**Kick-off: mini camera quadcopter with ring guard**

Our customer is a toy importer that supplies supermarket chains and web shops and agrees its range with them afresh every year. The chains drop whatever comes back broken after the first week, so the craft must take a beginner's crashes. We plan 200,000 a year.

It is a ready-to-fly quadcopter with a guard ring, for living rooms and calm, dry days at 5 to 35 °C. The handset and charging lead exist already.

Targets:
- At most 140 mm across and 45 mm high, and at most 55 g ready to fly.
- Full thrust at least 1.3 times the weight on a half-charged battery.
- 8 minutes of flight on a charge.
- When it flies level into a wall, or lies upside down on a flat floor, only the guard may touch.
- It flies on after a fall of 1.5 m on to a hard floor.
- Live 720p picture to a phone, looking forward.
- Control at 80 m in the open, on 2.4 GHz.
- Lights that show from below in a dim room.
- The user changes the battery without tools, with a pull of 5 to 15 N, and can't put it in the wrong way. It charges at 5 V through a micro USB B socket.
- The user changes propellers by hand and can tell which goes where.
- IEC 62115 for electric toys applies.

We have a toolroom, a press shop, plastics and rubber moulding, electronics placement, printing and packing lines. Our regular suppliers cover castings, turned parts, springs, wire, motors, cells, optics, plating and film.

Please come back with a layout, the reasons for it, and an open list of what it misses.

## Design

**What a living room does to 55 grams**

My parts add up to about 53 g, and I rate the craft at 55 g. That asks 13.8 g of lift from each rotor in hover and 71.5 g from all four at the required thrust. A fall of 1.5 m brings 0.055 × 9.81 × 1.5 = 0.81 J, mostly on the ring or one leg. Full thrust is about 0.2 N a rotor, so crashes decide the outer plastics and flight decides the grams.

**One ring round four rotors**

The rotors stand on a 48 mm square and carry 42 mm propellers, which leaves 6 mm between neighbours. One closed ring, 124 mm outside, runs round them all, with 4.4 mm between blade tip and ring. It spans 38 to 43.5 mm above the floor. The propeller hubs end at 41.1, so upside down they hang 2.4 mm clear.

Four hoops with the same gap would be 53 mm in mean diameter and overlap at this pitch. Even merged into one clover-shaped outline they have about 406 mm of rim, against the ring's 381.

I also sized the craft at the 140 mm limit, which takes 48 mm propellers. At 12 g of lift, shaft power would fall from 1.38 to about 1.2 W a motor. The slower propeller needs more torque, though, and the winding and driver loss would rise from 0.77 to 1.0 W. With direct drive there is nothing to gain.

**Torque at each shaft**

Each propeller is pressed straight on the 1 mm shaft of a bought 7 × 16 mm coreless motor, which runs in two bronze bushes. Gears would allow a slower propeller, but add four gear pairs and their bearings.

I estimate 12 g of lift at 24,000 rpm for 0.55 mN·m. The motor gives 0.56 mN·m an ampere, so that lift takes 0.55 / 0.56 = 0.98 A, and hover at 53 g, with 13.3 g a rotor, takes 0.98 × 13.3 / 12 = 1.09 A. On a half-charged cell, full throttle gives 30,000 rpm and 12 × (30/24)² = 18.8 g a rotor. That needs about 0.85 mN·m and 1.5 A, which is the motor's rating. On a full cell a motor can reach about 1.7 A before the controller's cap of 7 A for the whole craft acts; what that costs the brushes in life is to be tested. If it is too much, the cap must come down to 6.3 A, which leaves 1.5 A a motor. The controller's limit of 2.5 A allows 1.4 mN·m.

Diagonal rotors turn the same way and neighbours opposite ways, so the torques cancel in hover. The controller steers by speed alone.

**Pods that shut the motors in**

The body is two ABS shells with 1 mm walls that meet 22 mm above the floor. Each motor is pressed from below into the upper half of its pod, where four ribs grip the can at 6.8 mm. The lower half closes over it. A silicone ring squeezed by 0.7 mm takes up the play, and a post 0.1 mm under the motor's cap backs it when a propeller is pushed on.

The alternative is a circuit board that doubles as the frame. It has fewer pieces, but leaves the motors and wires bare and sends every crash through the solder joints.

The legs belong to the lower shell and are open channels with 1.15 mm walls. The guard is a separate piece in PP, which bends further than ABS before it breaks. Its four struts end in 3 mm pegs that are screwed into lugs outside the pods.

**A battery that a beginner can't get wrong**

A bare pouch cell on a plug would be lighter, but the user would pull on its wires and handle the soft pouch. I put a 500 mAh cell, 10 mm thick, in a welded ABS case that slides in from the rear. Chamfers of 2 mm along its lower edges stop it if it is upside down, and the lip of its pull tab stops it back to front.

A tongue in the bay's floor, 15 mm wide and about 1.25 thick, catches a barb 13 mm from its root. It gives 7.7 N/mm, so bending it down by 0.7 mm takes 5.4 N. The barb's 45° ramp, with friction of 0.3, turns that into a pull of 10 to 11 N. That is about 60 times the weight of the 17 g module. A fall of 1.5 m that stops within 25 mm can exceed it, and a springing ring, which peaks at twice the mean load, would have to give 50 mm. Tail first it meets the propellers after 59.3 − 45 = 14 mm, so the battery slips out. The bay also needs a catch that the user frees by hand before pulling. With the latch it must hold about 2 × 1500 / 14 = 214 times the module's weight, or 36 N. Its shape and the way a finger frees it are to be worked out, and its hold in a fall is to be tested.

Two phosphor bronze springs press on the module's pads with 1.4 N each. Full throttle draws 6.3 A, and the cell bears 25 × 0.5 = 12.5 A. The charger and the protection sit in the case. The USB socket is at its front end, so the battery charges only outside the craft.

**Wires, plugs and the open deck**

The flight board lies level, located by two pins and clamped at four ears between the shells' bosses. The motor leads run inside the arms, gripped by notched webs. Five two-way plugs and one three-way plug go in from above through a hatch 20.4 mm wide, so nobody has to mate them blind while closing the shells. The slide switch carries only 0.5 A, so it works a transistor that cuts the whole supply. The control aerial is a 31 mm wire, a quarter wave.

A soft LED strip, 1.3 mm wide, is pressed into a 1.1 mm groove in the ring's underside. Its two leads come down one strut.

**The camera's heat**

The camera head sits in the nose, tilted 8° down. Its video board gives off 0.8 W under the dome. I tape it to a black aluminium plate, 0.3 mm thick, that bridges the hatch. Air enters through slots beside the battery bay and leaves through slots at the dome's rear. I estimate 72 °C at the board on the ground in a 25 °C room, still to be tested.

**Making 200,000 a year**

At this volume steel moulds pay for every rigid plastic piece, so each is drawn for its mould. The walls have draft, and the struts and legs open to one side. Only the lens surround, the battery bay and the dome's hooks need slides. The contacts and the heat plate are stamped from strip, and the silicone rings are pressed. The two FR4 circuit boards are populated on our placement line, and the sensor's foam and the thermal tape are die-cut. Motors, cell, camera, LED strip, plugs, switch and screws are bought.

**Assembly upside down on its own ring**

1. The camera and the motors go into the upper shell, then the guard with its LED strip.
2. The craft is turned on to its ring. The leads go into their clips, with the plugs hanging out of the hatch.
3. The flight board goes on, then the lower shell with its silicone rings and sensor foam. Eight 1.4 × 6 mm screws go in from below.
4. Upright again, it takes the plugs, the video board on its plate, the dome, the propellers and the battery.

The user changes propellers and battery by hand. Prising off the dome reaches the plugs and the video board.

**Check against the brief**

- Size: met, 124 mm across and 43.5 high.
- Mass: not shown. It is about 53 g summed and rated at 55 g, which is the limit, but the model lacks the chips on both circuit boards, the battery's catch and the current trip. They must be added to the sum, and the finished craft is to be weighed.
- Thrust: not shown. I calculate 75 / 55 = 1.36 times the weight on a half-charged cell, only 5% above the target and based on my estimate of the propeller's lift. It is to be tested before release; if it falls short, the propeller or the motor must change.
- Flight time: too close to call. Hover takes about 11.7 W at the summed 53 g, and 1.85 Wh lasts 1.85 / 11.7 × 60 = 9.5 minutes to empty, or about 8.2 in use. At 54 g it takes about 12.1 W and gives only 8, so the finished craft must stay below that weight and its flight must be timed. Whatever the missing parts add beyond that, the shells must lose. A 300 mAh cell would save 6 g and 4 mm of height but give only about 6 minutes, and a 400 mAh cell about 7.2.
- Only the guard touches: met. The ring has the largest radius, and stands 2.4 mm above the hubs.
- Fall of 1.5 m: missed tail first, where the battery slips out; otherwise to be tested.
- 720p picture: met by the bought camera and its video board; the live link to a phone is to be tested. The ring's front lies about 30° above the lens's axis; whether it shows in the picture is to be tested.
- Range of 80 m: to be tested.
- Lights from below: the strip faces down; its brightness is to be tested.
- Battery: it can't go in wrongly, which is met. The pull is calculated at 10 to 11 N and is to be tested.
- Micro USB at 5 V: met, with the battery out of the craft.
- Propellers: telling them apart is met, since pips under the clockwise blades match pips under their pods. They are pushed on by hand; the pull that takes them off is to be tested.
- 5 to 35 °C: to be tested, above all the video board standing on the ground at 35 °C. My estimate there rises to about 82 °C, so the supplier must state what the module bears; if that is less, the heat plate or the vents must grow.
- IEC 62115: missed as long as a stuck motor can overheat when the firmware fails; the rest is to be tested. The protection trips at about 10 A, which the cell's 12.5 A covers; a trip at 12 A would leave hardly any margin.
- 200,000 a year: the processes suit it, but the moulds' cavities and cycle times are still to be worked out.

One more trade-off is mine. The LED leads have no plug at the strut, so changing a broken guard means opening the shells. One hazard stays open: if a rotor jams, firmware alone stops the motors, with no separate stop circuit. A stuck motor could then overheat in its closed pod, so the flight board needs a current trip on each motor that cuts the supply without firmware; one on the whole supply would miss a stuck motor's 4 A, as full throttle draws 6.3 A. Its limit and delay are to be worked out. The model that follows has neither this trip nor the battery's catch yet, and both hold up its release.

design.py (build123d, millimetres) builds the pieces and their assembly, and ends with product, the parts list, where each made piece names the folder of its shop programs. Its other words: bodies: what moves as one, the first standing still; joins: how the copies of a body hold; joints: a tree, each at 0 in the pose drawn; holds_by: the pair that keeps a setting, or hand, or load; followers: pushed along until they touch; cables: drawn only; order: each copy with the way it comes from, and how far; show: about six seconds of the product at work; comes_out: pulls right out; bends: pressed aside as the other moves; limbs: a latch, tab or flap that bends as part of its piece; yearly: how many are made in a year; spec: the ratings, loads, sizes and flows of such a product; drives: what moves each axis; tools: tool points with their payload; balances: it walks, flies, swims or balances. Part 1 of 2:

FILE: design.py
import functools
import math

from build123d import *

# The lens looks along -Y. Shells, guard and battery have their origin on the floor under the middle.
# One corner is drawn along +X and stands four times on the diagonals; (r, z) pairs lie in its middle plane.

WALL = 1.0
DRAFT, BORE_DRAFT = 1.0, 0.65
SEAM = 22  # where the two shells meet
CORNERS = (45, 135, 225, 315)
CW, CCW = CORNERS[::2], CORNERS[1::2]  # rear left and front right turn clockwise, the other two anticlockwise

# Rotors
MOTOR_PITCH = 48
POD_X = MOTOR_PITCH / math.sqrt(2)
MOTOR_D, MOTOR_L, MOTOR_Z = 7, 16, 33.3  # coreless motor 716; MOTOR_Z is the can's front face
SHAFT_D, SHAFT_OUT, BUSH_Z = 1, 5, (0.5, -9.4)
PROP_Z = 34.8  # the hub's underside
PROP_R, PROP_PITCH, PROP_STEEPEST = 21, 27, 35
HUB_D, HUB_H, HUB_VENT = 3.9, 6.3, 0.9
HUB_STEM_D, HUB_NECK_Z = 3.45, 2.5
HUB_BORE, HUB_FLATS, HUB_SEAT = 1.2, SHAFT_D - 0.06, MOTOR_Z + SHAFT_OUT - PROP_Z  # the shaft squeezes three flats and stops on a shoulder
PIP_D, PIP_H, PIP_ROW = 1.4, 0.4, 4  # a pip under the clockwise blades and under their pods says which propeller goes where
BLADE_Z, BLADE_CAMBER = 3.4, 0.035
BLADE_T = 0.78
BLADE = [(1.0, 1.2, 1.3), (3, 1.6, 2.0), (5.5, 2.3, 2.9), (8.5, 3.0, 3.6), (11.5, 3.5, 4.0), (14.5, 3.7, 4.0), (17, 3.5, 3.7),
         (19, 2.8, 2.9), (20.2, 1.9, 2.0), (20.8, 1.0, 1.1), (PROP_R, 0.4, 0.4)]  # radius, leading edge, trailing edge
BLADE_SECTION = [(0, -1), (0.6, -1), (0.92, -0.75), (1, 0), (0.92, 0.75), (0.6, 1), (0, 1), (-0.6, 1), (-0.92, 0.75), (-1, 0), (-0.92, -0.75), (-0.6, -1)]  # in half chords and half thicknesses

# Body and arms
BODY_R, BODY_LEAN = 19.7, 3
DECK_R, DECK_Z = 16.2, 29
BELLY_R, BELLY_Z = 16.4, 16.5
ARM_BLEND, BELLY_BLEND, POD_BLEND, NOSE_BLEND = 3, 2, 0.8, 1
ARM = [(13, 4.0, 27.6, 17.4), (18, 3.7, 27.5, 17.7), (22, 3.4, 27.5, 18.3), (26, 3.0, 27.5, 19.2), (31.5, 2.8, 27.4, 19.5)]  # r, half width, top, underside
CLIP_X, CLIP_T, CLIP_Z, CLIP_LEAD_IN = 26.3, 0.9, 22.2, 0.6  # a notched web in each arm grips the leads
CLIP_NOTCH, STRUT_NOTCH = (2.6, 1.3, 1.1, 2.4), (1.9, 0.9, 0.75, 1.8)  # mouth, throat, root and depth
VENT_W, VENT_PITCH, VENT_COUNT, BELLY_VENT, DOME_VENT = 1.2, 2.3, 4, (14.3, 17.3), (11.3, 13.9)  # air enters beside the bay and leaves behind the dome's crown
TAB_ANGLES, TAB_W, TAB_H = (-20, 20, 70, 110, 160), 2.5, 1.2  # tabs that locate the upper shell

# Pods
POD_R, POD_TOP, POD_BOTTOM, POD_FLOOR = 5.15, 34.3, 13.1, 14.2
POD_GRIP_D, POD_GRIP_Z, POD_MOUTH_D, POD_CUP_D = 7.1, 27.2, 7.3, 7.2
RIB_W, RIB_CRUSH = 0.35, 0.1  # four ribs grip the can
POD_HOLE_D = 4.5
WINDOW_Z, WINDOW_IN, WINDOW_OUT = 30, 3.8, 5.4
SLOT_W, SLOT_Z = 2, 19
WIRE_WAY_D, WIRE_WAY_Z, WIRE_WAY_TOP = 8.3, 21.2, 24  # the lamp leads pass round the can here, wedged in the upper half's cone
PAD_D, PAD_BORE, PAD_GAP, PAD_H = 6.8, 4.2, 2.8, 3.8  # squeezed by 0.7
ANVIL_D, ANVIL_GAP = 1.6, 0.1  # a post backs the motor's cap when a propeller is pressed on

# Lugs, legs and guard
LUG_X, LUG_W, LUG_TOP = 41.6, 6.4, 22.9
FORK_END, FORK_TOP, FORK_GAP = 43, 25, 4.5
LEG = [((41.5, 20.4), (39.6, 16.4), 2.9), ((44.9, 18.2), (42.0, 15.3), 3.1), ((47.1, 15.0), (44.3, 13.1), 3.1), ((48.7, 11.3), (46.3, 10.1), 2.95),
       ((49.9, 7.5), (47.8, 7.0), 2.65), ((50.7, 4), (48.9, 4), 2.25), ((51.3, 0), (49.6, 0), 2.1)]  # crown, rim, half width
LEG_LEAN, LEG_WALL = 0.3, 1.15
STRUT = [((38.0, 26.1), (38.0, 22.9), 2.15), ((43.6, 27.4), (44.2, 23.3), 2.15), ((48.8, 28.8), (50.0, 24.7), 2.1), ((52.8, 30.6), (55.0, 27.0), 2.05),
         ((55.7, 33.3), (58.1, 30.4), 1.95), ((57.4, 36.3), (59.6, 34.5), 1.85), ((58.5, 39.0), (60.1, 38.2), 1.8), ((59.9, 41.6), (60.3, 41.2), 1.4)]
STRUT_LEAN, STRUT_WALL = 0.08, 0.95
FLARE, FLARE_LEAN = [(1.75, 30), (2.1, 33), (2.7, 35.6), (4, 37.3), (6.4, 38.1)], 9  # half width and z of the blend into the ring
RING_D, RING_T, RING_Z, RING_H, RING_BLEND = 124, 2.7, 38, 5.5, 0.9
GROOVE_W, GROOVE_H = 1.1, 3.8
PEG_X, PEG_Z, PEG_PLAY, PEG_LEAD_IN = 41, 19.2, 0.1, 0.3
STRUT_CLIPS = [(46.6, 24.1), (52, 25.9)]  # notched webs that keep the lamp leads in the channel

# Screws, TAPPING 1.4 x 6
SCREW_D, SCREW_L, SCREW_HEAD_D, SCREW_HEAD_H = 1.4, 6, 2.7, 1.15
PILOT_D, CLEAR_D, BOSS_D, WELL_D = 1.1, 1.6, 3, 3.1
SCREW_X, SCREW_Z = 21.8, 19.2

# Nose and camera
LENS_Y, LENS_Z, LENS_TILT = -21.4, 22.6, 8
BEZEL_D, BEZEL_BORE, HOOD_D, BARREL_D = 11.2, 8.7, 8.4, 7.2
NOSE_Y, NOSE_BACK, NOSE_TOP, NOSE_TOP_W, NOSE_W = -20.2, -17.6, 28.8, 11.2, 14.6
CHIN_Y, CHIN_Z, NOSE_EDGE = -18.4, 15.9, 0.5
SENSOR_W, SENSOR_T, BARREL_L = 8.5, 2.2, 4.55
SENSOR_PLAY, CRADLE_X, CRADLE_Z = 0.05, 3, 20.2
LENS_PLANE = Plane(origin=(0, LENS_Y, LENS_Z), x_dir=(1, 0, 0), z_dir=(0, -math.cos(math.radians(LENS_TILT)), -math.sin(math.radians(LENS_TILT))))

# Dome
DOME_R, CROWN_R, CROWN_EDGE_Z, CROWN_Z, CROWN_BLEND = 15.7, 10.9, 33.8, 34.9, 1
HOOK_X, HOOK_T, HOOK_W, HOOK_BARB, HOOK_Z = 9.9, 1.15, 4, 0.4, 25.3
HATCH_R, HATCH_W = 13.3, 20.4  # the deck is open, so that a finger reaches all six plugs

# Battery bay and module
BAY_W, BAY_L, BAY_Z, BAY_DRAFT, BAY_PLAY = 26.5, 33.4, 1.9, 0.5, 0.15
PACK_W, PACK_Z, PACK_TOP, PACK_FRONT, PACK_REAR = 23.7, 3.3, 16, -15.7, 22.9
LATCH_W, LATCH_ROOT, LATCH_CATCH, LATCH_Z, LATCH_SWING = 15, 1.2, 14.2, 1.7, 4.5  # a tongue in the bay's floor; about 11 N pull the module past it
BARB_W, BARB_FLAT, BARB_BITE, BARB_IN, BARB_OUT = 7, 0.6, 0.7, 25, 45  # the module's barb and its two ramps
PACK_WALL, PACK_SIDE, PACK_RIM = 1.05, 1.35, 1
PACK_KEY = 2  # chamfers along the lower edges stop the module at the mouth if it is upside down
SHOE_Y, SHOE_L, SHOE_W, SHOE_H = 14, 5, 0.9, 0.3  # pads that take up the play at the bay's mouth
GRIP_W, GRIP_END, GRIP_T, GRIP_LIP_Z = 14, 27, 1.3, 1.1  # the tab with a lip that the module is pulled by
LID_Z = PACK_TOP - PACK_WALL
CELL_W, CELL_L, CELL_T, CELL_Y, CELL_SEAL, CELL_TAB_X = 20, 27, 10, -5.7, 2.6, 3.5  # pouch cell 102030
CHARGER_W, CHARGER_REAR, CHARGER_NECK, CHARGER_T = 20.7, -6.6, 16, 0.8
CHARGER_Z = LID_Z - CHARGER_T
CHARGER_PEGS, CHARGER_PEG_D = [(-9, -13.2), (9, -13.2)], 1.2
USB_W, USB_H, USB_L, USB_LIP, USB_FLARE = 7.5, 2.5, 5, 0.7, 0.25  # micro USB B socket; its mouth is 6.9 x 1.85, and its lip overhangs the board
CHARGER_FRONT = PACK_FRONT + USB_LIP
NTC_SIZE, NTC_X, NTC_Z, NTC_PADS = (3, 0.7, 1.4), -6.5, 10, [(-1.3, -7.6), (-1.3, -8.7)]  # the thermistor is stuck on the pouch, away from the charger
CONTACT_X, CONTACT_Y, CONTACT_W, CONTACT_T, CONTACT_R = 5.5, -2.3, 2.5, 0.3, 0.6
CONTACT_FOOT, CONTACT_NECK, CONTACT_TAB = 9.7, 1.2, (1, 1.1)
CONTACT_STEM, CONTACT_TIP, CONTACT_FALL, CONTACT_RISE, CONTACT_PRELOAD = 0.4, 1.3, 28, 30, 0.8  # 1.4 N and 320 MPa
CONTACT_HOLE_Y = CONTACT_Y - CONTACT_FOOT + 0.25

# Flight board
BOARD_R, BOARD_T, BOARD_Z, EAR_W = 17.25, 0.8, 20.4, 4
BOARD_TOP = BOARD_Z + BOARD_T
BOARD_HOLE, DOWEL_X, DOWEL_D, DOWEL_PLAY, DOWEL_CORNERS = 1.8, 18.2, 1.1, 0.1, CORNERS[::2]
SWITCH_X, SWITCH_Y, SWITCH_TRAVEL = -14.5, -1.5, 2
SWITCH_L, SWITCH_W, SWITCH_H, SWITCH_PITCH, SWITCH_BEND = 8.5, 3.7, 3.5, 2.5, 2.5  # slide switch SS12D00G4
LEVER_W, LEVER_H, LEVER_OUT, LEVER_Z = 1.5, 1.5, 4, 1.85
BOARD_NOTCH_W, BOARD_NOTCH_Y = 10, -13.4
PIN_PITCH, SOCKET_H, SOCKET_BACK, SOCKET_FRONT, SOCKET_WALL = 1.2, 1.4, 2, 2.5, 0.45  # Pico-EZmate sockets, 1.2 mm; the plug goes in from above
PLUG_Z, PLUG_H, PLUG_GRIP, PLUS = 0.3, 1.3, 0.03, -1  # PLUS: the side of pin 1
MOTOR_SOCKET_X, LAMP_SOCKET, VIDEO_SOCKET = 7.2, (0, -10.2), (0, 10.6)
LEAD_Z = BOARD_TOP + PLUG_Z + PLUG_H / 2
SWITCH_HOLE, CONTACT_HOLE, AERIAL_HOLE = 0.9, 1.4, 0.8
AERIAL_D, AERIAL_R, AERIAL_ANGLE, AERIAL_L, AERIAL_RISE = 0.6, 15.4, 108, 31, 4.8  # a quarter wave at 2.4 GHz
BAROMETER, FOAM_W, FOAM_T, FOAM_CORNER = (0, -9), 6, 3, 0.8  # the sensor hangs under the board and dents the foam by a third

# Video board under the dome, on a plate that spreads its 0.8 W, and the lamp strip in the ring
SPREADER_T, SPREADER_NOTCH, SPREADER_WAY, SPREADER_HOOK_WAY = 0.3, 9.5, 10, HOOK_W + 1
SPREADER_R = DOME_R - 1.4 * WALL - SPREADER_T  # the dome's cone holds its rim down
SPREADER_PINS = [(-11.5, 4.6), (11.5, 4.6)]
VIDEO_W, VIDEO_T, TAPE_W, TAPE_T = 18, 0.8, 16, 0.25
VIDEO_Z = DECK_Z + SPREADER_T + TAPE_T
RIBBON_W, RIBBON_T, RIBBON_GRIP, RIBBON_Y, RIBBON_Z = 6, 0.15, 0.02, -8.6, VIDEO_Z + VIDEO_T + 0.5
RIBBON_RISE_Y, RIBBON_IN = -12, 1.5
STRIP_W, STRIP_H, STRIP_Z, STRIP_GAP, LAMP_CORNER = 1.3, 2.7, 38.3, 0.5, 315

UP = (Align.CENTER, Align.CENTER, Align.MIN)
DOWN = (Align.CENTER, Align.CENTER, Align.MAX)


def slope(degrees):
    return math.tan(math.radians(degrees))


def corners():
    return PolarLocations(0, len(CORNERS), CORNERS[0])


def turned(angle, r, across=0.0):
    """Where a place in the corner at that angle lies in plan."""
    c, s = math.cos(math.radians(angle)), math.sin(math.radians(angle))
    return r * c - across * s, r * s + across * c


def post(x, d, z0, z1, draft=0.0, y=0.0):
    """A round post or hole from z0, where it is d across, to z1; a positive draft narrows it on the way."""
    high, far = abs(z1 - z0), d / 2 - abs(z1 - z0) * slope(draft)
    with BuildPart() as part:
        with Locations((x, y, min(z0, z1))):
            if not draft:
                Cylinder(d / 2, high, align=UP)
            else:
                Cone(*((d / 2, far) if z1 > z0 else (far, d / 2)), high, align=UP)
    return part.part


def block(x0, x1, y0, y1, z0, z1):
    with BuildPart() as part:
        with Locations(((x0 + x1) / 2, (y0 + y1) / 2, (z0 + z1) / 2)):
            Box(abs(x1 - x0), abs(y1 - y0), abs(z1 - z0))
    return part.part


def dowel(x, y, z, high):
    """A pin on z with a tapered tip, which points up or, if high is negative, down."""
    tip = z + high - math.copysign(0.5, high)
    return post(x, DOWEL_D, z, tip, 0, y) + post(x, DOWEL_D, tip, z + high, 20, y)


def clip(x, z, notch):
    """A web across a channel, from z upward, with a notch that the leads are pushed into."""
    mouth, throat, root, deep = notch
    with BuildPart() as part:
        with BuildSketch(Plane.XY.offset(z)):
            with Locations((x, 0)):
                Rectangle(CLIP_T, LUG_W + 1)
        extrude(amount=5, taper=-BORE_DRAFT)
        with BuildSketch(Plane.YZ.offset(x)):
            side = [(mouth / 2, z), (throat / 2, z + CLIP_LEAD_IN), (root / 2, z + deep)]
            Polygon(*side, *[(-u, v) for u, v in reversed(side)], align=None)
        extrude(amount=CLIP_T, both=True, mode=Mode.SUBTRACT)
    return part.part


def vents(span, z0, z1):
    """A row of slots that lie along +X."""
    with BuildPart() as part:
        with BuildSketch(Plane.XY.offset(z0)):
            with Locations((sum(span) / 2, 0)):
                with GridLocations(0, VENT_PITCH, 1, VENT_COUNT):
                    SlotOverall(span[1] - span[0], VENT_W)
        extrude(amount=z1 - z0)
    return part.part


def limb(rows, lean, inset=0.0, past=0.0):
    """A smooth bar through arched sections, each a crown, a rim and a half width; inset shrinks the arch, past carries it beyond the rim."""
    with BuildPart() as bar:
        for crown, rim, half in rows:
            way = Vector(crown[0] - rim[0], 0, crown[1] - rim[1])
            plane = Plane(origin=(rim[0], 0, rim[1]), x_dir=(0, 1, 0), z_dir=Vector(0, 1, 0).cross(way))
            wide, high = half - inset + lean * past, way.length - inset + past
            side = [(wide, -past), (wide - 0.85 * lean * high, 0.85 * high - past), (wide - 1.175 * lean * high, 1.175 * high - past)]
            with BuildSketch(plane):
                with BuildLine():
                    Bezier(*side, *[(-u, v) for u, v in reversed(side)])
                    Line((-wide, -past), (wide, -past))
                make_face()
        loft()
    return bar.part


def edges_between(shape, one, other):
    """The edges that a face of one kind shares with a face of the other."""
    of = lambda kind: {edge for face in shape.faces().filter_by(kind) for edge in face.edges()}
    return list(of(one) & of(other))


def arm_ends(shape):
    """The edges where the arms run into the pods."""
    return [edge for edge in edges_between(shape, GeomType.BSPLINE, GeomType.CONE) if math.hypot(edge.center().X, edge.center().Y) < POD_X and edge.center().Z < DECK_Z]


def arm(side, inset=0.0):
    """One arm above (1) or below (-1) the seam. With an inset it is the channel inside."""
    return limb([((r, top if side > 0 else under), (r, SEAM), half) for r, half, top, under in ARM], slope(BODY_LEAN), inset)


@functools.cache
def hull(side, inset=0.0):
    """The round body with its four arms blended in, above (1) or below (-1) the seam. With an inset it is the room inside."""
    end_r, end_z = (DECK_R, DECK_Z) if side > 0 else (BELLY_R, BELLY_Z)
    rim, end = (BODY_R - inset, SEAM), (end_r - 0.4 * inset, end_z - side * inset)
    with BuildPart() as part:
        with BuildSketch(Plane.XZ):
            with BuildLine():
                TangentArc(rim, end, tangent=(-slope(BODY_LEAN), side))
                Polyline(end, (0, end[1]), (0, SEAM), rim)
            make_face()
        revolve(axis=Axis.Z)
        bar = arm(side, inset)
        with corners():
            add(bar)
        fillet(edges_between(part.part, GeomType.BSPLINE, lambda face: face.geom_type in (GeomType.REVOLUTION, GeomType.TORUS)), (ARM_BLEND if side > 0 else BELLY_BLEND) + inset)
    return part.part


def lug(z0, z1, draft):
    """The round-ended block outside a pod; it is LUG_W wide at the seam."""
    with BuildPart() as part:
        with BuildSketch(Plane.XY.offset(z0)):
            wide = LUG_W + 2 * (SEAM - z0) * slope(draft)
            with Locations(((POD_X + 3 + LUG_X) / 2, 0)):
                Rectangle(LUG_X - POD_X - 3, wide)
            with Locations((LUG_X, 0)):
                Circle(wide / 2)
        extrude(amount=z1 - z0, taper=draft)
    return part.part


def pod_bore():
    """The upper pod's seat for the can: a lead-in cone, the guide with its crush ribs, and the hole for the shaft."""
    with BuildPart() as part:
        with BuildSketch(Plane.XZ):
            with Locations((POD_X, 0)):
                Polygon((0, SEAM), (WIRE_WAY_D / 2, SEAM), (POD_MOUTH_D / 2, WIRE_WAY_TOP), (POD_GRIP_D / 2 + (WINDOW_Z - POD_GRIP_Z) * slope(BORE_DRAFT), POD_GRIP_Z),
                        (POD_GRIP_D / 2 - (MOTOR_Z - WINDOW_Z) * slope(BORE_DRAFT), MOTOR_Z), (POD_HOLE_D / 2, MOTOR_Z), (POD_HOLE_D / 2, POD_TOP), (0, POD_TOP), align=None)
        revolve(axis=Axis((POD_X, 0, 0), (0, 0, 1)))
        with BuildSketch(Plane.XZ):
            crest = MOTOR_D / 2 - RIB_CRUSH
            Polygon((crest + 0.3, WINDOW_Z - 1.2), (crest + 0.3, MOTOR_Z), (crest - 0.04, MOTOR_Z), (crest, WINDOW_Z + 0.3), align=None)
        rib = extrude(amount=RIB_W / 2, both=True, mode=Mode.PRIVATE)
        with Locations((POD_X, 0)):
            with PolarLocations(0, 4):
                add(rib, mode=Mode.SUBTRACT)
    return part.part


def pod_windows():
    """Four windows that are open to the top and show the can."""
    with BuildPart() as part:
        with BuildSketch(Plane.XY.offset(WINDOW_Z)):
            with Locations((POD_X, 0)):
                with PolarLocations(0, 4, 45):
                    Polygon((2.7, -WINDOW_IN / 2), (5.3, -WINDOW_OUT / 2), (5.3, WINDOW_OUT / 2), (2.7, WINDOW_IN / 2), align=None)
        extrude(amount=POD_TOP - WINDOW_Z + 1, taper=-DRAFT)
        add(post(POD_X, POD_GRIP_D, WINDOW_Z, POD_TOP + 1, BORE_DRAFT), mode=Mode.SUBTRACT)
    return part.part


def upper_corner():
    """The pod's upper half, and the fork that takes the strut's foot. The foot holds the fork's floor down, and so ties the arm's halves."""
    with BuildPart() as part:
        add(lug(SEAM, FORK_TOP, DRAFT))
        add(block(POD_X, FORK_END, -LUG_W, LUG_W, SEAM, FORK_TOP), mode=Mode.INTERSECT)
        fillet(part.faces().sort_by(Axis.Z)[-1].edges(), 0.4)
        for start, floor in ((POD_X, LUG_TOP), (PEG_X - 0.1, SEAM)):
            add(block(start, FORK_END + 1, -FORK_GAP / 2, FORK_GAP / 2, floor, FORK_TOP), mode=Mode.SUBTRACT)
        add(post(PEG_X, BOSS_D + 3 * PEG_PLAY, SEAM, LUG_TOP, -DRAFT), mode=Mode.SUBTRACT)
        add(post(POD_X, 2 * POD_R, SEAM, POD_TOP, DRAFT))
        fillet(part.faces().sort_by(Axis.Z)[-1].edges(), 0.4)
        add(pod_windows(), mode=Mode.SUBTRACT)
    return part.part


def nose(inset=0.0):
    with BuildPart() as part:
        with BuildSketch(Plane.XZ.offset(-NOSE_Y)):
            top, low = NOSE_TOP_W / 2 - inset, NOSE_W / 2 - inset
            Polygon((-low, SEAM), (low, SEAM), (top, NOSE_TOP - inset), (-top, NOSE_TOP - inset), align=None)
        extrude(amount=-NOSE_Y - 13, dir=(0, 1, 0))
        if not inset:
            fillet([edge for edge in part.edges() if edge.center().Z > SEAM + 1 and edge.center().Y < -14], NOSE_EDGE)
    return part.part


def behind_nose(shift=0.0):
    """All that lies behind the nose's front wall, whose inner face has draft."""
    return Location((0, NOSE_BACK + shift, SEAM), (-DRAFT, 0, 0)) * block(-NOSE_W, NOSE_W, 0, 10, -10, 10)


def lens_tube(d, back, draft=0.0):
    """A round through the nose, d across at y = back; a positive draft narrows it to the front."""
    return Location((0, back, LENS_Z), (90, 0, 0)) * post(0, d, 0, back - LENS_Y + 2, draft)


def bezel():
    """The ring round the lens, whose face looks a little down; its lower half hangs into a notch of the lower shell."""
    with BuildPart() as part:
        add(lens_tube(BEZEL_D, NOSE_BACK + 0.4, DRAFT))
        split(bisect_by=LENS_PLANE, keep=Keep.BOTTOM)
        fillet(part.faces().sort_by(Axis.Y)[0].edges(), 0.25)
    return part.part


def camera_pocket():
    """Two cheeks, and a pad in the roof that slopes with the sensor block and is its seat."""
    with BuildPart() as part:
        with BuildSketch(Plane.XY.offset(SEAM + 0.5)):
            with Locations((0, NOSE_BACK + 1.4)):
                with GridLocations(SENSOR_W + 0.4 + CLIP_T, 0, 2, 1):
                    Rectangle(CLIP_T, 3.2)
        extrude(amount=DECK_Z - SEAM, taper=-BORE_DRAFT)
        add(LENS_PLANE.location * block(-SENSOR_W / 2 - 0.5, SENSOR_W / 2 + 0.5, SENSOR_W / 2, SENSOR_W / 2 + WALL, 0.3 - BARREL_L, -BARREL_L - SENSOR_T))
        add(hull(1, WALL / 3) + nose(WALL / 3), mode=Mode.INTERSECT)
    return part.part


def switch_notch(grow=0.0):
    wide = LEVER_W + SWITCH_TRAVEL + 0.8
    return block(-BODY_R - 1, -BODY_R + 2.5, SWITCH_Y - wide / 2, SWITCH_Y + wide / 2, SEAM - grow, BOARD_TOP + LEVER_Z + LEVER_H / 2 + 0.4)


@functools.cache
def make_upper_shell():
    with BuildPart() as shell:
        add(hull(1))
        corner = upper_corner()
        with corners():
            add(corner)
        fillet(arm_ends(shell.part), POD_BLEND)
        add(nose())
        fillet([edge for edge in shell.edges(Select.NEW) if edge.center().Y < -14 and edge.center().Z > SEAM + 0.5], NOSE_BLEND)
        add(hull(1, WALL) - nose(), mode=Mode.SUBTRACT)
        add(bezel())
        add(behind_nose() & (nose(WALL) + hull(1, WALL) + block(-NOSE_W, NOSE_W, -BODY_R, 0, 0, SEAM)), mode=Mode.SUBTRACT)
        add(lens_tube(BEZEL_BORE, NOSE_BACK + 0.3, -BORE_DRAFT), mode=Mode.SUBTRACT)
        add(camera_pocket())
        bore, pilot = pod_bore(), post(SCREW_X, PILOT_D, BOARD_TOP, SCREW_Z + SCREW_L + 0.6, BORE_DRAFT)
        boss, web = post(SCREW_X, BOSS_D, BOARD_TOP, ARM[2][2] - 0.6, -DRAFT), clip(CLIP_X, CLIP_Z, CLIP_NOTCH) & arm(1, WALL / 2)
        with corners():
            add(bore, mode=Mode.SUBTRACT)
            add(boss)
            add(pilot, mode=Mode.SUBTRACT)
            add(web)
        for x, y in (turned(angle, DOWEL_X) for angle in DOWEL_CORNERS):  # two pins locate the flight board
            add(post(x, DOWEL_D + 0.4, BOARD_TOP, ARM[1][2] - 0.6, -BORE_DRAFT, y))
            add(dowel(x, y, BOARD_TOP, -BOARD_T - 0.6))
        add(switch_notch(), mode=Mode.SUBTRACT)
        # The deck under the dome: its hatch, ledges for the dome's hooks, and pins for the heat spreader
        with BuildSketch(Plane.XY.offset(DECK_Z)):
            Circle(HATCH_R)
            Rectangle(HATCH_W, 2 * DECK_R, mode=Mode.INTERSECT)
            fillet(vertices().filter_by(lambda v: abs(v.X) > 1), 3)
        extrude(amount=-1.2 * WALL, mode=Mode.SUBTRACT)
        catch = HOOK_X + HOOK_T + 0.05
        for side in (-1, 1):
            add(block(side * catch, side * (catch + WALL), -HOOK_W / 2 - 0.1, HOOK_W / 2 + 0.1, HOOK_Z, DECK_Z - WALL / 2))
            add(block(side * (HOOK_X - 0.9), side * catch, -HOOK_W / 2 - 0.15, HOOK_W / 2 + 0.15, HOOK_Z, DECK_Z), mode=Mode.SUBTRACT)
        for x, y in SPREADER_PINS:
            add(dowel(x, y, DECK_Z, 0.9))
    return shell.part


def under_leg(lift=0.0, wide=LUG_W + 4):
    """All that lies below the curve that the lug's underside and the leg's rims follow."""
    line = [(r, z + lift) for _, (r, z), _ in LEG]
    start, foot = (POD_X + 2, line[0][1] + 0.4), line[-1]
    with BuildPart() as part:
        with BuildSketch(Plane.XZ):
            with BuildLine():
                Spline(start, *line)
                Polyline(foot, (foot[0], foot[1] - 3), (start[0], foot[1] - 3), start)
            make_face()
        extrude(amount=wide / 2, both=True)
    return part.part


def leg(inset=0.0, past=0.4):
    return limb(LEG[1:] if inset else LEG, LEG_LEAN, inset, past)


def lug_pocket():
    """The socket for the strut's peg, and the way for the lamp leads round the peg and the can."""
    with BuildPart() as part:
        with BuildSketch(Plane.XY.offset(WIRE_WAY_Z)):
            with Locations(((POD_X + LUG_X) / 2, 0)):
                SlotCenterToCenter(LUG_X - POD_X, LUG_W - 2 * WALL)
            with Locations((POD_X, 0)):
                Circle(WIRE_WAY_D / 2)
            fillet([v for v in vertices() if v.X < LUG_X - 1 and abs(v.Y) > 1], 0.8)
        extrude(amount=LUG_TOP - WIRE_WAY_Z + 1, taper=-DRAFT)
        add(post(PEG_X, BOSS_D + 2 * PEG_PLAY, PEG_Z, WIRE_WAY_Z, -DRAFT))
        add(post(PEG_X, BOSS_D + 2 * PEG_PLAY, WIRE_WAY_Z - PEG_LEAD_IN, WIRE_WAY_Z, -45))
    return part.part


def pod_cup():
    """The lower pod's room for the can and its pad, with the shaft that the motor leads climb."""
    with BuildPart() as part:
        add(post(POD_X, POD_CUP_D, POD_FLOOR, SEAM, -BORE_DRAFT))
        with BuildSketch(Plane.XY.offset(SLOT_Z)):
            with Locations((POD_X - 4.3, 0)):
                Rectangle(2.6, SLOT_W)
        extrude(amount=SEAM - SLOT_Z, taper=-2 * DRAFT)
    return part.part


def pod_slots():
    """Four slots in the pod's foot, open to the bottom."""
    with BuildPart() as part:
        with BuildSketch(Plane.XY.offset(SLOT_Z)):
            with Locations((POD_X, 0)):
                with PolarLocations(4.4, 3, 90, 270):
                    Rectangle(2.4, SLOT_W)
        extrude(amount=POD_BOTTOM - SLOT_Z - 1, taper=-DRAFT)
        add(block(POD_X + 3, POD_X + POD_R + 0.1, -SLOT_W / 2, SLOT_W / 2, POD_BOTTOM - 1, LEG[0][1][1] - 0.4))
        add(post(POD_X, POD_CUP_D, POD_FLOOR, SEAM, -BORE_DRAFT), mode=Mode.SUBTRACT)
        add(post(POD_X, POD_CUP_D, POD_BOTTOM - 1, POD_FLOOR), mode=Mode.SUBTRACT)
    return part.part


def lower_corner():
    """The pod's lower half, the lug and the leg."""
    with BuildPart() as part:
        add(lug(11, LUG_TOP, DRAFT))
        add(block(POD_X, FORK_END + 0.2, -LUG_W, LUG_W, SEAM, LUG_TOP), mode=Mode.SUBTRACT)
        add(leg())
        add(under_leg(), mode=Mode.SUBTRACT)
        add(leg(LEG_WALL, 0.8), mode=Mode.SUBTRACT)
        with BuildPart():
            add(post(POD_X, 2 * POD_R, SEAM, POD_BOTTOM, DRAFT))
            fillet(faces().sort_by(Axis.Z)[0].edges(), 0.4)
        add(post(PEG_X, WELL_D, PEG_Z - WALL, 9, -DRAFT), mode=Mode.SUBTRACT)
        add(post(PEG_X, CLEAR_D, PEG_Z - WALL, PEG_Z), mode=Mode.SUBTRACT)
    return part.part


def bay_floor(y):
    """The height of the bay's floor, which falls toward the mouth."""
    return PACK_Z - BAY_PLAY - (y - PACK_FRONT) * slope(BAY_DRAFT)


def latch_gaps():
    """Two slits free the latch's tongue from the bay's floor, and a window in it takes the module's barb."""
    with BuildPart() as part:
        with BuildSketch(Plane.XY.offset(LATCH_Z - 1)):
            with Locations((0, LATCH_ROOT)):
                with GridLocations(LATCH_W + 1, 0, 2, 1):
                    RectangleRounded(1, BAY_L, 0.45, align=(Align.CENTER, Align.MIN))
            with Locations((0, LATCH_CATCH)):
                RectangleRounded(BARB_W + 1.4, 3.4, 0.3, align=(Align.CENTER, Align.MAX))
        extrude(amount=PACK_Z - LATCH_Z + 1)
    return part.part


def camera_cradle():
    """Two forks take the sensor block's lower edge: a face at the lens's tilt in front, a floor, and a stop behind."""
    rear = LENS_PLANE.from_local_coords((0, -SENSOR_W / 2, -BARREL_L - SENSOR_T))
    stop, top, base = rear.Y + SENSOR_PLAY, CRADLE_Z, BELLY_Z + WALL / 2
    with BuildPart() as part:
        with BuildSketch(Plane.YZ):
            Polygon((NOSE_BACK + 0.1, base), (stop + 1.2, base), (stop + 1.1, top), (stop + 0.35, top), (stop, top - 0.5), (stop, rear.Z), (rear.Y - 1, rear.Z),
                    (rear.Y - 1, top), (NOSE_BACK + 0.15, top), align=None)
        extrude(amount=SENSOR_W / 2, both=True)
        with BuildSketch(Plane.XY.offset(base)):
            with Locations((-CRADLE_X, stop), (CRADLE_X, stop)):
                Rectangle(1.1 * WALL, NOSE_W)
        extrude(amount=SEAM - base, taper=DRAFT, mode=Mode.INTERSECT)
        room = LENS_PLANE.location * block(-NOSE_W, NOSE_W, -SENSOR_W / 2 - SENSOR_PLAY, 0, SENSOR_PLAY - BARREL_L, -BARREL_L - 2 * SENSOR_T)
        add(room & block(-NOSE_W, NOSE_W, LENS_Y, stop, 0, SEAM), mode=Mode.SUBTRACT)
    return part.part


def bay_room(rear=BAY_L / 2 + 1):
    """The pocket for the battery; it widens to the rear, the way the slide leaves."""
    with BuildPart() as part:
        with BuildSketch(Plane.XZ.offset(-PACK_FRONT)):
            with Locations((0, (PACK_Z + PACK_TOP) / 2)):
                Rectangle(PACK_W + 2 * BAY_PLAY, PACK_TOP - PACK_Z + 2 * BAY_PLAY)
            chamfer(vertices().group_by(Axis.Y)[0], PACK_KEY + 0.1)
        with BuildSketch(Plane.XZ.offset(-rear)):
            grow = 2 * (BAY_PLAY + (rear - PACK_FRONT) * slope(BAY_DRAFT))
            with Locations((0, (PACK_Z + PACK_TOP) / 2)):
                Rectangle(PACK_W + grow, PACK_TOP - PACK_Z + grow)
            chamfer(vertices().group_by(Axis.Y)[0], PACK_KEY + 0.1)
        loft(ruled=True)
    return part.part


def chin(inset=0.0):
    """The nose below the seam. With an inset it is the room for the camera."""
    with BuildPart() as part:
        for z, wide, front in ((BELLY_Z + inset if inset else CHIN_Z, NOSE_W - 0.6, CHIN_Y), (SEAM, NOSE_W, NOSE_Y)):
            front = NOSE_BACK + (SEAM - z) * slope(2) if inset else front
            with BuildSketch(Plane.XY.offset(z)):
                with Locations((0, front)):
                    Rectangle(wide - 2 * inset, -front - 13, align=(Align.CENTER, Align.MIN))
                if not inset:
                    fillet(vertices().group_by(Axis.Y)[0], NOSE_EDGE)
        loft(ruled=True)
    return part.part


def lens_notch(grow=0.0):
    return lens_tube(BEZEL_D + 0.3 + grow, NOSE_BACK + 0.5)


def contact_slots():
    with BuildPart() as part:
        with BuildSketch(Plane.XY.offset(PACK_TOP)):
            with Locations((-CONTACT_X, CONTACT_Y - 1), (CONTACT_X, CONTACT_Y - 1)):
                RectangleRounded(CONTACT_W + 1.1, 11.2, 0.5, align=(Align.CENTER, Align.MAX))
        extrude(amount=SLOT_Z - PACK_TOP)
    return part.part


@functools.cache
def make_lower_shell():
    with BuildPart() as shell:
        with BuildSketch(Plane.XY.offset(BAY_Z)):
            Rectangle(BAY_W, BAY_L)
            fillet(vertices().group_by(Axis.Y)[0], 1.5)
        extrude(amount=SEAM - BAY_Z, taper=-0.6)
        fillet(shell.faces().sort_by(Axis.Z)[0].edges().filter_by_position(Axis.Y, -BAY_L, BAY_L / 4), 0.8)
        add(hull(-1))
        add(chin())
        corner, well = lower_corner(), post(SCREW_X, WELL_D, SCREW_Z, BELLY_Z - 1, -DRAFT)
        boss = post(SCREW_X, WELL_D + 2.2, BOARD_Z, BELLY_Z + 0.2, DRAFT / 2)
        with corners():
            add(corner)
        fillet(arm_ends(shell.part), POD_BLEND)
        add(hull(-1, WALL), mode=Mode.SUBTRACT)
        add(chin(WALL), mode=Mode.SUBTRACT)
        hollows = [pod_cup(), pod_slots(), lug_pocket(), well, post(SCREW_X, CLEAR_D, SCREW_Z, BOARD_Z)]
        with corners():
            add(boss)
            for hollow in hollows:
                add(hollow, mode=Mode.SUBTRACT)
            add(post(POD_X, ANVIL_D, MOTOR_Z - MOTOR_L - ANVIL_GAP, POD_FLOOR, -DRAFT))
        for x, y in (turned(angle, POD_X) for angle in CW):
            add(post(x, PIP_D + 2 * PIP_H, POD_BOTTOM, POD_BOTTOM - PIP_H, 45, y))
        add(lens_notch(), mode=Mode.SUBTRACT)
        add(camera_cradle())
        with PolarLocations(0, 2):
            add(vents(BELLY_VENT, BELLY_Z - 1, BOARD_Z), mode=Mode.SUBTRACT)
        add(bay_room(), mode=Mode.SUBTRACT)
        add(contact_slots(), mode=Mode.SUBTRACT)
        with BuildSketch(Plane.YZ):  # the tongue is a little thicker than the floor
            Polygon((LATCH_ROOT - 3, BAY_Z), (LATCH_ROOT - 1, LATCH_Z), (BAY_L / 2, LATCH_Z), (BAY_L / 2, BAY_Z), align=None)
        extrude(amount=LATCH_W / 2 + 0.5, both=True)
        add(latch_gaps(), mode=Mode.SUBTRACT)
        with BuildSketch(Plane.XZ) as tab:
            inner = BODY_R - WALL
            Polygon((BOARD_R + 0.3, BOARD_Z - 1.6), (inner - 0.3, BOARD_Z - 1.6), (inner + 0.3, SEAM - 1), (inner + 0.3, SEAM), (inner - 0.12, SEAM),
                    (inner - 0.3, SEAM + TAB_H), (BOARD_R + 0.4, SEAM + TAB_H), align=None)
        tab = extrude(amount=TAB_W / 2, both=True, mode=Mode.PRIVATE)
        with Locations(*[Rot(0, 0, angle) for angle in TAB_ANGLES]):
            add(tab)
    return shell.part


def under_strut(arc=24):
    """All that lies below and outside the curve that the strut's rims follow, over an arc."""
    line = [rim for _, rim, _ in STRUT[:-1]]
    with BuildPart() as part:
        with BuildSketch(Plane.XZ.rotated((0, 0, -arc / 2))):
            with BuildLine():
                Spline(*line)
                Polyline(line[-1], (line[-1][0], RING_Z + 2), (RING_D, RING_Z + 2), (RING_D, 0), (line[0][0], 0), line[0])
            make_face()
        revolve(axis=Axis.Z, revolution_arc=arc)
    return part.part


def inside_flare():
    """The cone on which the webs' inner faces lie."""
    return post(0, RING_D - 2 * RING_T + 0.2, RING_Z + 0.4, SEAM, FLARE_LEAN)


def strut_flare():
    """The web that blends the strut into the ring."""
    top = RING_Z + 0.2
    with BuildPart() as part:
        with BuildSketch(Plane.YZ.offset(RING_D / 2 - 6)):
            with BuildLine():
                blend = Spline(*FLARE)
                Polyline(blend @ 1, (FLARE[-1][0], top), (0, top))
                Line((0, FLARE[0][1]), blend @ 0)
                mirror(about=Plane.YZ)
            make_face()
        extrude(amount=6)
        add(inside_flare(), mode=Mode.SUBTRACT)
    return part.part


def strut(inset=0.0, past=0.5):
    return limb(STRUT[:-1] if inset else STRUT, STRUT_LEAN, inset, past)


def ring_groove():
    with BuildPart() as part:
        with BuildSketch(Plane.XZ):
            with Locations(((RING_D - RING_T) / 2, RING_Z)):
                Trapezoid(GROOVE_W, GROOVE_H, 90 - 0.7, align=(Align.CENTER, Align.MIN))
        revolve(axis=Axis.Z)
    return part.part


@functools.cache
def make_guard():
    channel = strut(STRUT_WALL, 1.0) - post(PEG_X, BOSS_D, PEG_Z, POD_TOP, -0.5) - block(POD_X, PEG_X, -LUG_W, LUG_W, PEG_Z, POD_TOP)
    with BuildPart() as spoke:
        add(strut())
        add(strut_flare())
        add(under_strut(), mode=Mode.SUBTRACT)
        add(channel - [clip(r, z, STRUT_NOTCH) for r, z in STRUT_CLIPS], mode=Mode.SUBTRACT)
        add(post(POD_X, 2 * POD_R + 0.25, SEAM, POD_TOP, -DRAFT / 2), mode=Mode.SUBTRACT)
        add(post(PEG_X, BOSS_D, PEG_Z, STRUT[1][1][1] + 0.4, -0.5))
        chamfer(spoke.faces().sort_by(Axis.Z)[0].edges(), PEG_LEAD_IN)
        add(post(PEG_X, PILOT_D, PEG_Z, PEG_Z - WALL + SCREW_L + 0.6), mode=Mode.SUBTRACT)
    with BuildPart() as guard:
        with BuildSketch(Plane.XZ):
            middle, top = (RING_D - RING_T) / 2, RING_Z + RING_H
            half = RING_T / 2 - RING_H * slope(DRAFT)
            with BuildLine():
                outer, inner = [Bezier((middle + side * half, top - RING_BLEND), (middle + side * half, top), (middle + side * (half - RING_BLEND), top)) for side in (1, -1)]
                Line(outer @ 1, inner @ 1)
                Polyline(inner @ 0, (middle - RING_T / 2, RING_Z), (middle + RING_T / 2, RING_Z), outer @ 0)
            make_face()
        revolve(axis=Axis.Z)
        with corners():
            add(spoke.part)
        add(ring_groove(), mode=Mode.SUBTRACT)
    return guard.part


def dome_body(inset=0.0):
    with BuildPart() as part:
        with BuildSketch(Plane.XZ):
            with BuildLine():
                edge, foot = (CROWN_R - 0.5 * inset, CROWN_EDGE_Z - 0.9 * inset), (DOME_R - 1.4 * inset, DECK_Z)
                TangentArc((0, CROWN_Z - inset), edge, tangent=(1, 0))
                if inset:
                    Polyline(edge, foot, (0, DECK_Z), (0, CROWN_Z - inset))
                else:
                    Polyline(edge, (DOME_R, DECK_Z + 0.4), foot, (0, DECK_Z), (0, CROWN_Z))
            make_face()
        revolve(axis=Axis.Z)
    return part.part


@functools.cache
def make_dome():
    with BuildPart() as dome:
        add(dome_body())
        fillet(dome.edges().filter_by(GeomType.CIRCLE).filter_by_position(Axis.Z, CROWN_EDGE_Z - 0.01, CROWN_EDGE_Z + 0.01), CROWN_BLEND)
        add(dome_body(WALL), mode=Mode.SUBTRACT)
        add(vents(DOME_VENT, DECK_Z, CROWN_Z), rotation=(0, 0, 90), mode=Mode.SUBTRACT)
        with BuildSketch(Plane.XZ):  # two snap hooks, whose ramps take up the tolerance and let go when the dome is prised
            stem, barb, tip = HOOK_X + HOOK_T, HOOK_X + HOOK_T + HOOK_BARB, HOOK_Z - 1.6
            Polygon((HOOK_X + 0.05, tip), (stem - 0.25, tip), (barb, HOOK_Z - 0.55), (barb, HOOK_Z + 0.05 - HOOK_BARB), (stem, HOOK_Z + 0.05), (stem, DECK_Z), (barb, DECK_Z),
                    (barb + 0.06, CROWN_EDGE_Z - 1.1), (HOOK_X - 0.1, CROWN_EDGE_Z - 0.4), align=None)
            mirror(about=Plane.YZ)
        extrude(amount=HOOK_W / 2, both=True)
    return dome.part


def blade_rise(r):
    return min(PROP_PITCH / (2 * math.pi * r), slope(PROP_STEEPEST))


def blade_line(r, lead, trail, hand):
    """The blade's middle line at radius r, from the trailing (u = -1) to the leading edge (u = 1), as (y, z)."""
    rise = blade_rise(r)
    return lambda u: (hand * (y := (lead - trail) / 2 + u * (lead + trail) / 2), BLADE_Z + y * rise + BLADE_CAMBER * (lead + trail) * (1 - u * u))


def propeller(hand):
    """Two twisted blades on a domed hub; hand 1 lifts when it turns anticlockwise, seen from above."""
    with BuildPart() as blade:
        for r, lead, trail in BLADE:
            line = blade_line(r, lead, trail, hand)
            half = BLADE_T / 2 * math.hypot(1, blade_rise(r)) * (1 + 0.3 / r)
            with BuildSketch(Plane.YZ.offset(r)):
                with BuildLine():
                    Spline(*[(line(u)[0], line(u)[1] + v * half) for u, v in BLADE_SECTION], periodic=True)
                make_face()
        loft()
        if hand < 0:
            y, z = blade_line(*BLADE[PIP_ROW], hand)(0)
            add(post(BLADE[PIP_ROW][0], PIP_D, z, z - BLADE_T / 2 - PIP_H, 15, y))
    with BuildPart() as part:
        with BuildSketch(Plane.YZ):
            with BuildLine():
                shoulder = (HUB_D / 2, HUB_H - HUB_D / 2 + 0.1)
                crown = TangentArc(shoulder, (HUB_VENT / 2, HUB_H), tangent=(0, 1))
                neck = (HUB_STEM_D / 2 + 0.03, HUB_NECK_Z)
                Polyline(crown @ 1, (0.25, HUB_SEAT), (0.25, 0.5), (HUB_BORE / 2 + 0.15, 0), (HUB_STEM_D / 2, 0), neck, (HUB_D / 2, HUB_NECK_Z + 0.6), shoulder)
            make_face()
        revolve(axis=Axis.Z)
        with PolarLocations(0, 2):
            add(blade.part)
        with BuildSketch():
            Circle(HUB_BORE / 2)
            RegularPolygon(HUB_FLATS / 2, 3, major_radius=False, mode=Mode.INTERSECT)
        extrude(amount=HUB_SEAT, mode=Mode.SUBTRACT)
    return part.part


@functools.cache
def make_propeller_cw():
    return propeller(-1)


@functools.cache
def make_propeller_ccw():
    return propeller(1)


def make_motor_pad():
    """A split silicone ring under the can; the leads leave through its gap."""
    with BuildPart() as pad:
        with BuildSketch():
            Circle(PAD_D / 2)
            Circle(PAD_BORE / 2, mode=Mode.SUBTRACT)
            Rectangle(PAD_D, PAD_GAP, align=(Align.MAX, Align.CENTER), mode=Mode.SUBTRACT)
            fillet(vertices().filter_by_position(Axis.X, -PAD_D, -1), 0.3)
        extrude(amount=PAD_H)
    return pad.part


def pack_layer(inset, front, z0, z1, draft=0.0):
    """The module's outline drawn in at the sides and the rear, from z0 down or up to z1."""
    with BuildPart() as part:
        with BuildSketch(Plane.XY.offset(z0)):
            with Locations((0, front)):
                Rectangle(PACK_W - 2 * inset, PACK_REAR - inset - front, align=(Align.CENTER, Align.MIN))
            fillet(vertices().group_by(Axis.Y)[-1], max(1.6 - inset, 0.4))
        extrude(amount=z1 - z0, taper=draft)
    return part.part


def tray_gaps():
    """The front wall is low for the board's edge, and notched for the charging socket."""
    return block(-CHARGER_NECK / 2 - 0.25, CHARGER_NECK / 2 + 0.25, PACK_FRONT - 1, PACK_FRONT + 2, CHARGER_Z, PACK_TOP + 1) + block(
        -USB_W / 2 - 0.4, USB_W / 2 + 0.4, PACK_FRONT - 1, PACK_FRONT + 2, CHARGER_Z - USB_H - 0.4, CHARGER_Z)


def pack_keys(inset, z, size):
    """Two wedges in the module's lower side edges."""
    with BuildPart() as part:
        with BuildSketch(Plane.XZ):
            edge = PACK_W / 2 - inset
            Polygon((edge - size - 1, z - 1), (edge + 1, z - 1), (edge + 1, z + size + 1), align=None)
            mirror(about=Plane.YZ)
        extrude(amount=BAY_L, both=True)
    return part.part


@functools.cache
def make_battery_tray():
    with BuildPart() as tray:
        add(pack_layer(0, PACK_FRONT, PACK_TOP, PACK_Z, 0.6))
        chamfer(tray.faces().sort_by(Axis.Y)[0].edges().sort_by(Axis.Z)[:-1], 0.4)
        add(pack_keys(0, PACK_Z, PACK_KEY), mode=Mode.SUBTRACT)
        room = pack_layer(PACK_SIDE, PACK_FRONT + PACK_WALL, LID_Z, PACK_Z + PACK_WALL, 0.6)
        add(room - pack_keys(PACK_SIDE, PACK_Z + PACK_WALL, PACK_KEY / 2), mode=Mode.SUBTRACT)
        add(pack_layer(PACK_RIM, PACK_FRONT + PACK_WALL, LID_Z, PACK_TOP), mode=Mode.SUBTRACT)
        add(tray_gaps(), mode=Mode.SUBTRACT)
        with BuildSketch(Plane.YZ):  # the barb, whose steep ramp lies against the edge of the latch's window
            crest = bay_floor(LATCH_CATCH) - BARB_BITE
            high, rear = PACK_Z - crest, LATCH_CATCH - 0.05 - BARB_BITE / slope(BARB_OUT)
            Polygon((rear - BARB_FLAT - high / slope(BARB_IN), PACK_Z), (rear - BARB_FLAT, crest), (rear, crest), (rear + high / slope(BARB_OUT), PACK_Z), align=None)
        extrude(amount=BARB_W / 2, both=True)
        with BuildSketch(Plane.YZ):  # the pull tab
            root, lip, top = PACK_REAR - PACK_RIM / 2, GRIP_END - GRIP_T, PACK_Z + GRIP_T
            Polygon((root, PACK_Z), (lip - 0.05, PACK_Z), (lip, GRIP_LIP_Z), (GRIP_END - 0.05, GRIP_LIP_Z), (GRIP_END, top), (PACK_REAR + 0.15, top), (PACK_REAR + 0.05, PACK_TOP),
                    (root, PACK_TOP), align=None)
            fillet(vertices().filter_by(lambda v: v.X > PACK_REAR and v.Y < top + 1 and (v.X < GRIP_END - 0.01 or v.Y < top - 0.01)), 0.4)
        extrude(amount=GRIP_W / 2, both=True)
        for x, z, way in ((PACK_W / 2 - PACK_RIM / 2, PACK_TOP, 1), (PACK_W / 2 - PACK_KEY - SHOE_W / 2 - 0.05, PACK_Z, -1)):
            with BuildSketch(Plane.YZ.offset(x), Plane.YZ.offset(-x)):
                with Locations((SHOE_Y, z)):
                    Trapezoid(SHOE_L, SHOE_H, 15, rotation=90 - 90 * way, align=(Align.CENTER, Align.MIN))
            extrude(amount=SHOE_W / 2, both=True)
        inner = PACK_W / 2 - PACK_SIDE
        for side in (-1, 1):  # ledges under the board's corners
            for y in (CHARGER_REAR - 0.8, PACK_FRONT + PACK_WALL + 0.4):
                add(block(side * (inner + 0.3), side * (inner - 0.55), y - 0.5, y + 0.5, PACK_Z + PACK_WALL + 0.5, CHARGER_Z))
    return tray.part

@functools.cache
def make_battery_lid():
    with BuildPart() as lid:
        add(pack_layer(PACK_RIM + 0.05, PACK_FRONT + PACK_WALL + 0.05, LID_Z, PACK_TOP))
        with BuildSketch(Plane.XY.offset(LID_Z)):  # lanes for the two contacts
            with Locations((-CONTACT_X, PACK_FRONT), (CONTACT_X, PACK_FRONT)):
                RectangleRounded(CONTACT_W + 1.3, 2 * (CHARGER_REAR - 0.5 - PACK_FRONT), 0.5)
        extrude(amount=PACK_WALL, mode=Mode.SUBTRACT)
        for x, y in CHARGER_PEGS:
            add(post(x, CHARGER_PEG_D - 0.2, LID_Z, CHARGER_Z - 0.2, 2, y))
        with BuildSketch(Plane.XY.offset(LID_Z)):  # the rib takes the charging plug's push, and keeps the board off the pouch
            with Locations((0, (CHARGER_REAR + CELL_Y) / 2)):
                Rectangle(CHARGER_NECK, CELL_Y - CHARGER_REAR - 0.1)
        extrude(amount=-CHARGER_T, taper=DRAFT)
    return lid.part


def charger_outline():
    with BuildSketch() as outline:
        with Locations((0, CHARGER_REAR)):
            Rectangle(CHARGER_W, CHARGER_REAR - PACK_FRONT - PACK_WALL - 0.15, align=(Align.CENTER, Align.MAX))
            Rectangle(CHARGER_NECK, CHARGER_REAR - CHARGER_FRONT, align=(Align.CENTER, Align.MAX))
        fillet(vertices().filter_by(lambda v: v.Y > CHARGER_FRONT + 0.1), 0.5)
    return outline.sketch


def make_battery_board():
    with BuildPart() as board:
        extrude(charger_outline(), amount=CHARGER_T)
        with Locations(*CHARGER_PEGS):
            Hole(CHARGER_PEG_D / 2)
    return board.part


def make_charging_socket():
    with BuildPart() as socket:  # micro USB B; it stands on z = 0 and its mouth, at y = 0, faces -Y
        for wide, high, deep, mode in ((USB_W, USB_H, USB_L, Mode.ADD), (6.9, 1.85, 3.6, Mode.SUBTRACT)):
            for y, flare in ((0, USB_FLARE), (USB_LIP - 0.1, 0), (deep, 0)):
                with BuildSketch(Plane.XZ.offset(-y)):
                    with Locations((0, USB_H / 2)):
                        Rectangle(wide + 2 * flare, high + 2 * flare)
                    chamfer(vertices().group_by(Axis.Y)[0], 0.3 * high)
            loft(ruled=True, mode=mode)
        add(block(-2.5, 2.5, 0.8, 4, 1.3, 1.9))
    return socket.part


def make_thermistor():
    with BuildPart() as bead:  # its flat side, at y = 0, lies on the pouch
        Box(*NTC_SIZE, align=(Align.CENTER, Align.MAX, Align.CENTER))
        fillet(bead.faces().sort_by(Axis.Y)[0].edges(), 0.3)
    return bead.part


def make_cell():
    with BuildPart() as cell:  # its upper face lies on z = 0, and the sealed edge points to -Y
        Box(CELL_W, CELL_L, CELL_T, align=(Align.CENTER, Align.MIN, Align.MAX))
        fillet(cell.edges().filter_by(Axis.Y), 1.2)
        fillet(cell.faces().sort_by(Axis.Y)[-1].edges(), 0.6)
        add(block(-CELL_W / 2 + 0.6, CELL_W / 2 - 0.6, -CELL_SEAL, 0, -3.9, -3.5))
    return cell.part


def make_cell_tab():
    with BuildPart() as tab:  # it leaves the sealed edge, and is folded up and back under the board
        with BuildSketch(Plane.YZ):
            fold, end, top, t = -CELL_SEAL - 0.25, CHARGER_REAR - 0.5 - CELL_Y, -CHARGER_T, 0.1
            Polygon((-CELL_SEAL, -3.75), (-CELL_SEAL, -3.65), (fold + t, -3.65), (fold + t, top - t), (end, top - t), (end, top), (fold, top), (fold, -3.75), align=None)
        extrude(amount=1, both=True)
    return tab.part


def contact_arm():
    """The length of the contact's sloping arm that brings its knee the preload below the battery's pad."""
    drop = BOARD_Z - LID_Z + CONTACT_PRELOAD - CONTACT_STEM - 2 * (CONTACT_R + CONTACT_T)
    return drop / math.sin(math.radians(CONTACT_FALL))


def make_battery_contact():
    """A C-shaped spring. Its foot is soldered flat under the board and reaches past the knee, so the load only presses it on; a tab pins its toe."""
    mid = CONTACT_R + CONTACT_T / 2
    with BuildPart() as contact:  # the foot lies against z = 0
        with BuildSketch(Plane.YZ):
            with BuildLine() as path:
                tab = Line((-CONTACT_FOOT, CONTACT_TAB[1]), (-CONTACT_FOOT, CONTACT_R))
                toe = JernArc(tab @ 1, tab % 1, mid, 90)
                foot = Line(toe @ 1, (-mid, -CONTACT_T / 2))
                ankle = JernArc(foot @ 1, foot % 1, mid, -90)
                stem = Line(ankle @ 1, ankle @ 1 + (ankle % 1) * CONTACT_STEM)
                heel = JernArc(stem @ 1, stem % 1, mid, CONTACT_FALL - 90)
                leaf = Line(heel @ 1, heel @ 1 + (heel % 1) * contact_arm())
                knee = JernArc(leaf @ 1, leaf % 1, mid, -CONTACT_FALL - CONTACT_RISE)
                Line(knee @ 1, knee @ 1 + (knee % 1) * CONTACT_TIP)
            trace(path.line, CONTACT_T)
        extrude(amount=CONTACT_W / 2, both=True)
        for side in (-1, 1):
            add(block(side * CONTACT_TAB[0] / 2, side * CONTACT_W, -CONTACT_FOOT - 1, CONTACT_NECK - CONTACT_FOOT, -1, CONTACT_TAB[1]), mode=Mode.SUBTRACT)
    return contact.part


def board_outline():
    with BuildSketch() as outline:
        Circle(BOARD_R)
        with corners():
            with Locations((SCREW_X / 2, 0)):
                SlotCenterToCenter(SCREW_X, EAR_W)
        fillet([v for v in vertices() if abs(math.hypot(v.X, v.Y) - BOARD_R) < 0.01 and min(abs(v.X), abs(v.Y)) > 1], 2)
        with Locations((0, BOARD_NOTCH_Y)):
            RectangleRounded(BOARD_NOTCH_W, 8, 1, align=(Align.CENTER, Align.MAX), mode=Mode.SUBTRACT)
    return outline.sketch


def make_flight_board():
    holes = {BOARD_HOLE: [turned(angle, SCREW_X) for angle in CORNERS], DOWEL_D + DOWEL_PLAY: [turned(angle, DOWEL_X) for angle in DOWEL_CORNERS],
             AERIAL_HOLE: [turned(AERIAL_ANGLE, AERIAL_R)], CONTACT_HOLE: [(-CONTACT_X, CONTACT_HOLE_Y), (CONTACT_X, CONTACT_HOLE_Y)],
             SWITCH_HOLE: [(SWITCH_X + SWITCH_BEND, SWITCH_Y + k * SWITCH_PITCH) for k in (-1, 0, 1)]}
    with BuildPart() as board:
        extrude(board_outline(), amount=BOARD_T)
        for d, places in holes.items():
            with Locations(*places):
                Hole(d / 2)
    return board.part


def make_barometer_foam():
    """Open-cell foam. Only its underside is adhesive, and sticks in the lower shell; the bare top yields round the sensor and lets its port breathe."""
    with BuildPart() as foam:
        with BuildSketch():
            RectangleRounded(FOAM_W, FOAM_W, FOAM_CORNER)
        extrude(amount=FOAM_T)
    return foam.part


def make_video_tape():
    with BuildPart() as tape:
        with BuildSketch():
            RectangleRounded(TAPE_W, TAPE_W, FOAM_CORNER)
        extrude(amount=TAPE_T)
    return tape.part


def make_heat_spreader():
    """It bridges the hatch; its notches pass the dome's hooks, the ribbon, the leads and the air."""
    with BuildPart() as plate:
        with BuildSketch():
            Circle(SPREADER_R)
            for wide, start in ((SPREADER_HOOK_WAY, 0), (SPREADER_WAY, 90)):
                with PolarLocations(SPREADER_NOTCH, 2, start):
                    RectangleRounded(SPREADER_R, wide, FOAM_CORNER, align=(Align.MIN, Align.CENTER), mode=Mode.SUBTRACT)
            with Locations(*SPREADER_PINS):
                Circle((DOWEL_D + 2 * DOWEL_PLAY) / 2, mode=Mode.SUBTRACT)
        extrude(amount=SPREADER_T)
    return plate.part


def plug(ways, grip=0.0):
    """A plug as it lies in its socket: the leads leave along +X, and one cut corner keys it."""
    half = (ways - 1) * PIN_PITCH / 2 + 1.5 - SOCKET_WALL + grip / 2
    with BuildPart() as part:
        with BuildSketch(Plane.XY.offset(PLUG_Z)):
            with Locations((SOCKET_WALL - SOCKET_BACK, 0)):
                Rectangle(SOCKET_BACK + SOCKET_FRONT - 2 * SOCKET_WALL, 2 * half, align=(Align.MIN, Align.CENTER))
            chamfer(vertices().group_by(Axis.X)[0].sort_by(Axis.Y)[0], 0.5)
            with Locations((SOCKET_FRONT, 0)):
                Rectangle(2 * SOCKET_WALL, 2 * half - 1, align=(Align.MAX, Align.CENTER))
        extrude(amount=PLUG_H)
    return part.part


def socket(ways):
    with BuildPart() as part:  # soldered flat on z = 0
        half = (ways - 1) * PIN_PITCH / 2 + 1.5
        add(block(-SOCKET_BACK, SOCKET_FRONT, -half, half, 0, SOCKET_H))
        add(plug(ways), mode=Mode.SUBTRACT)
    return part.part


def make_socket():
    return socket(2)


def make_video_socket():
    return socket(3)


def make_plug():
    return plug(2, PLUG_GRIP)


def make_video_plug():
    return plug(3, PLUG_GRIP)
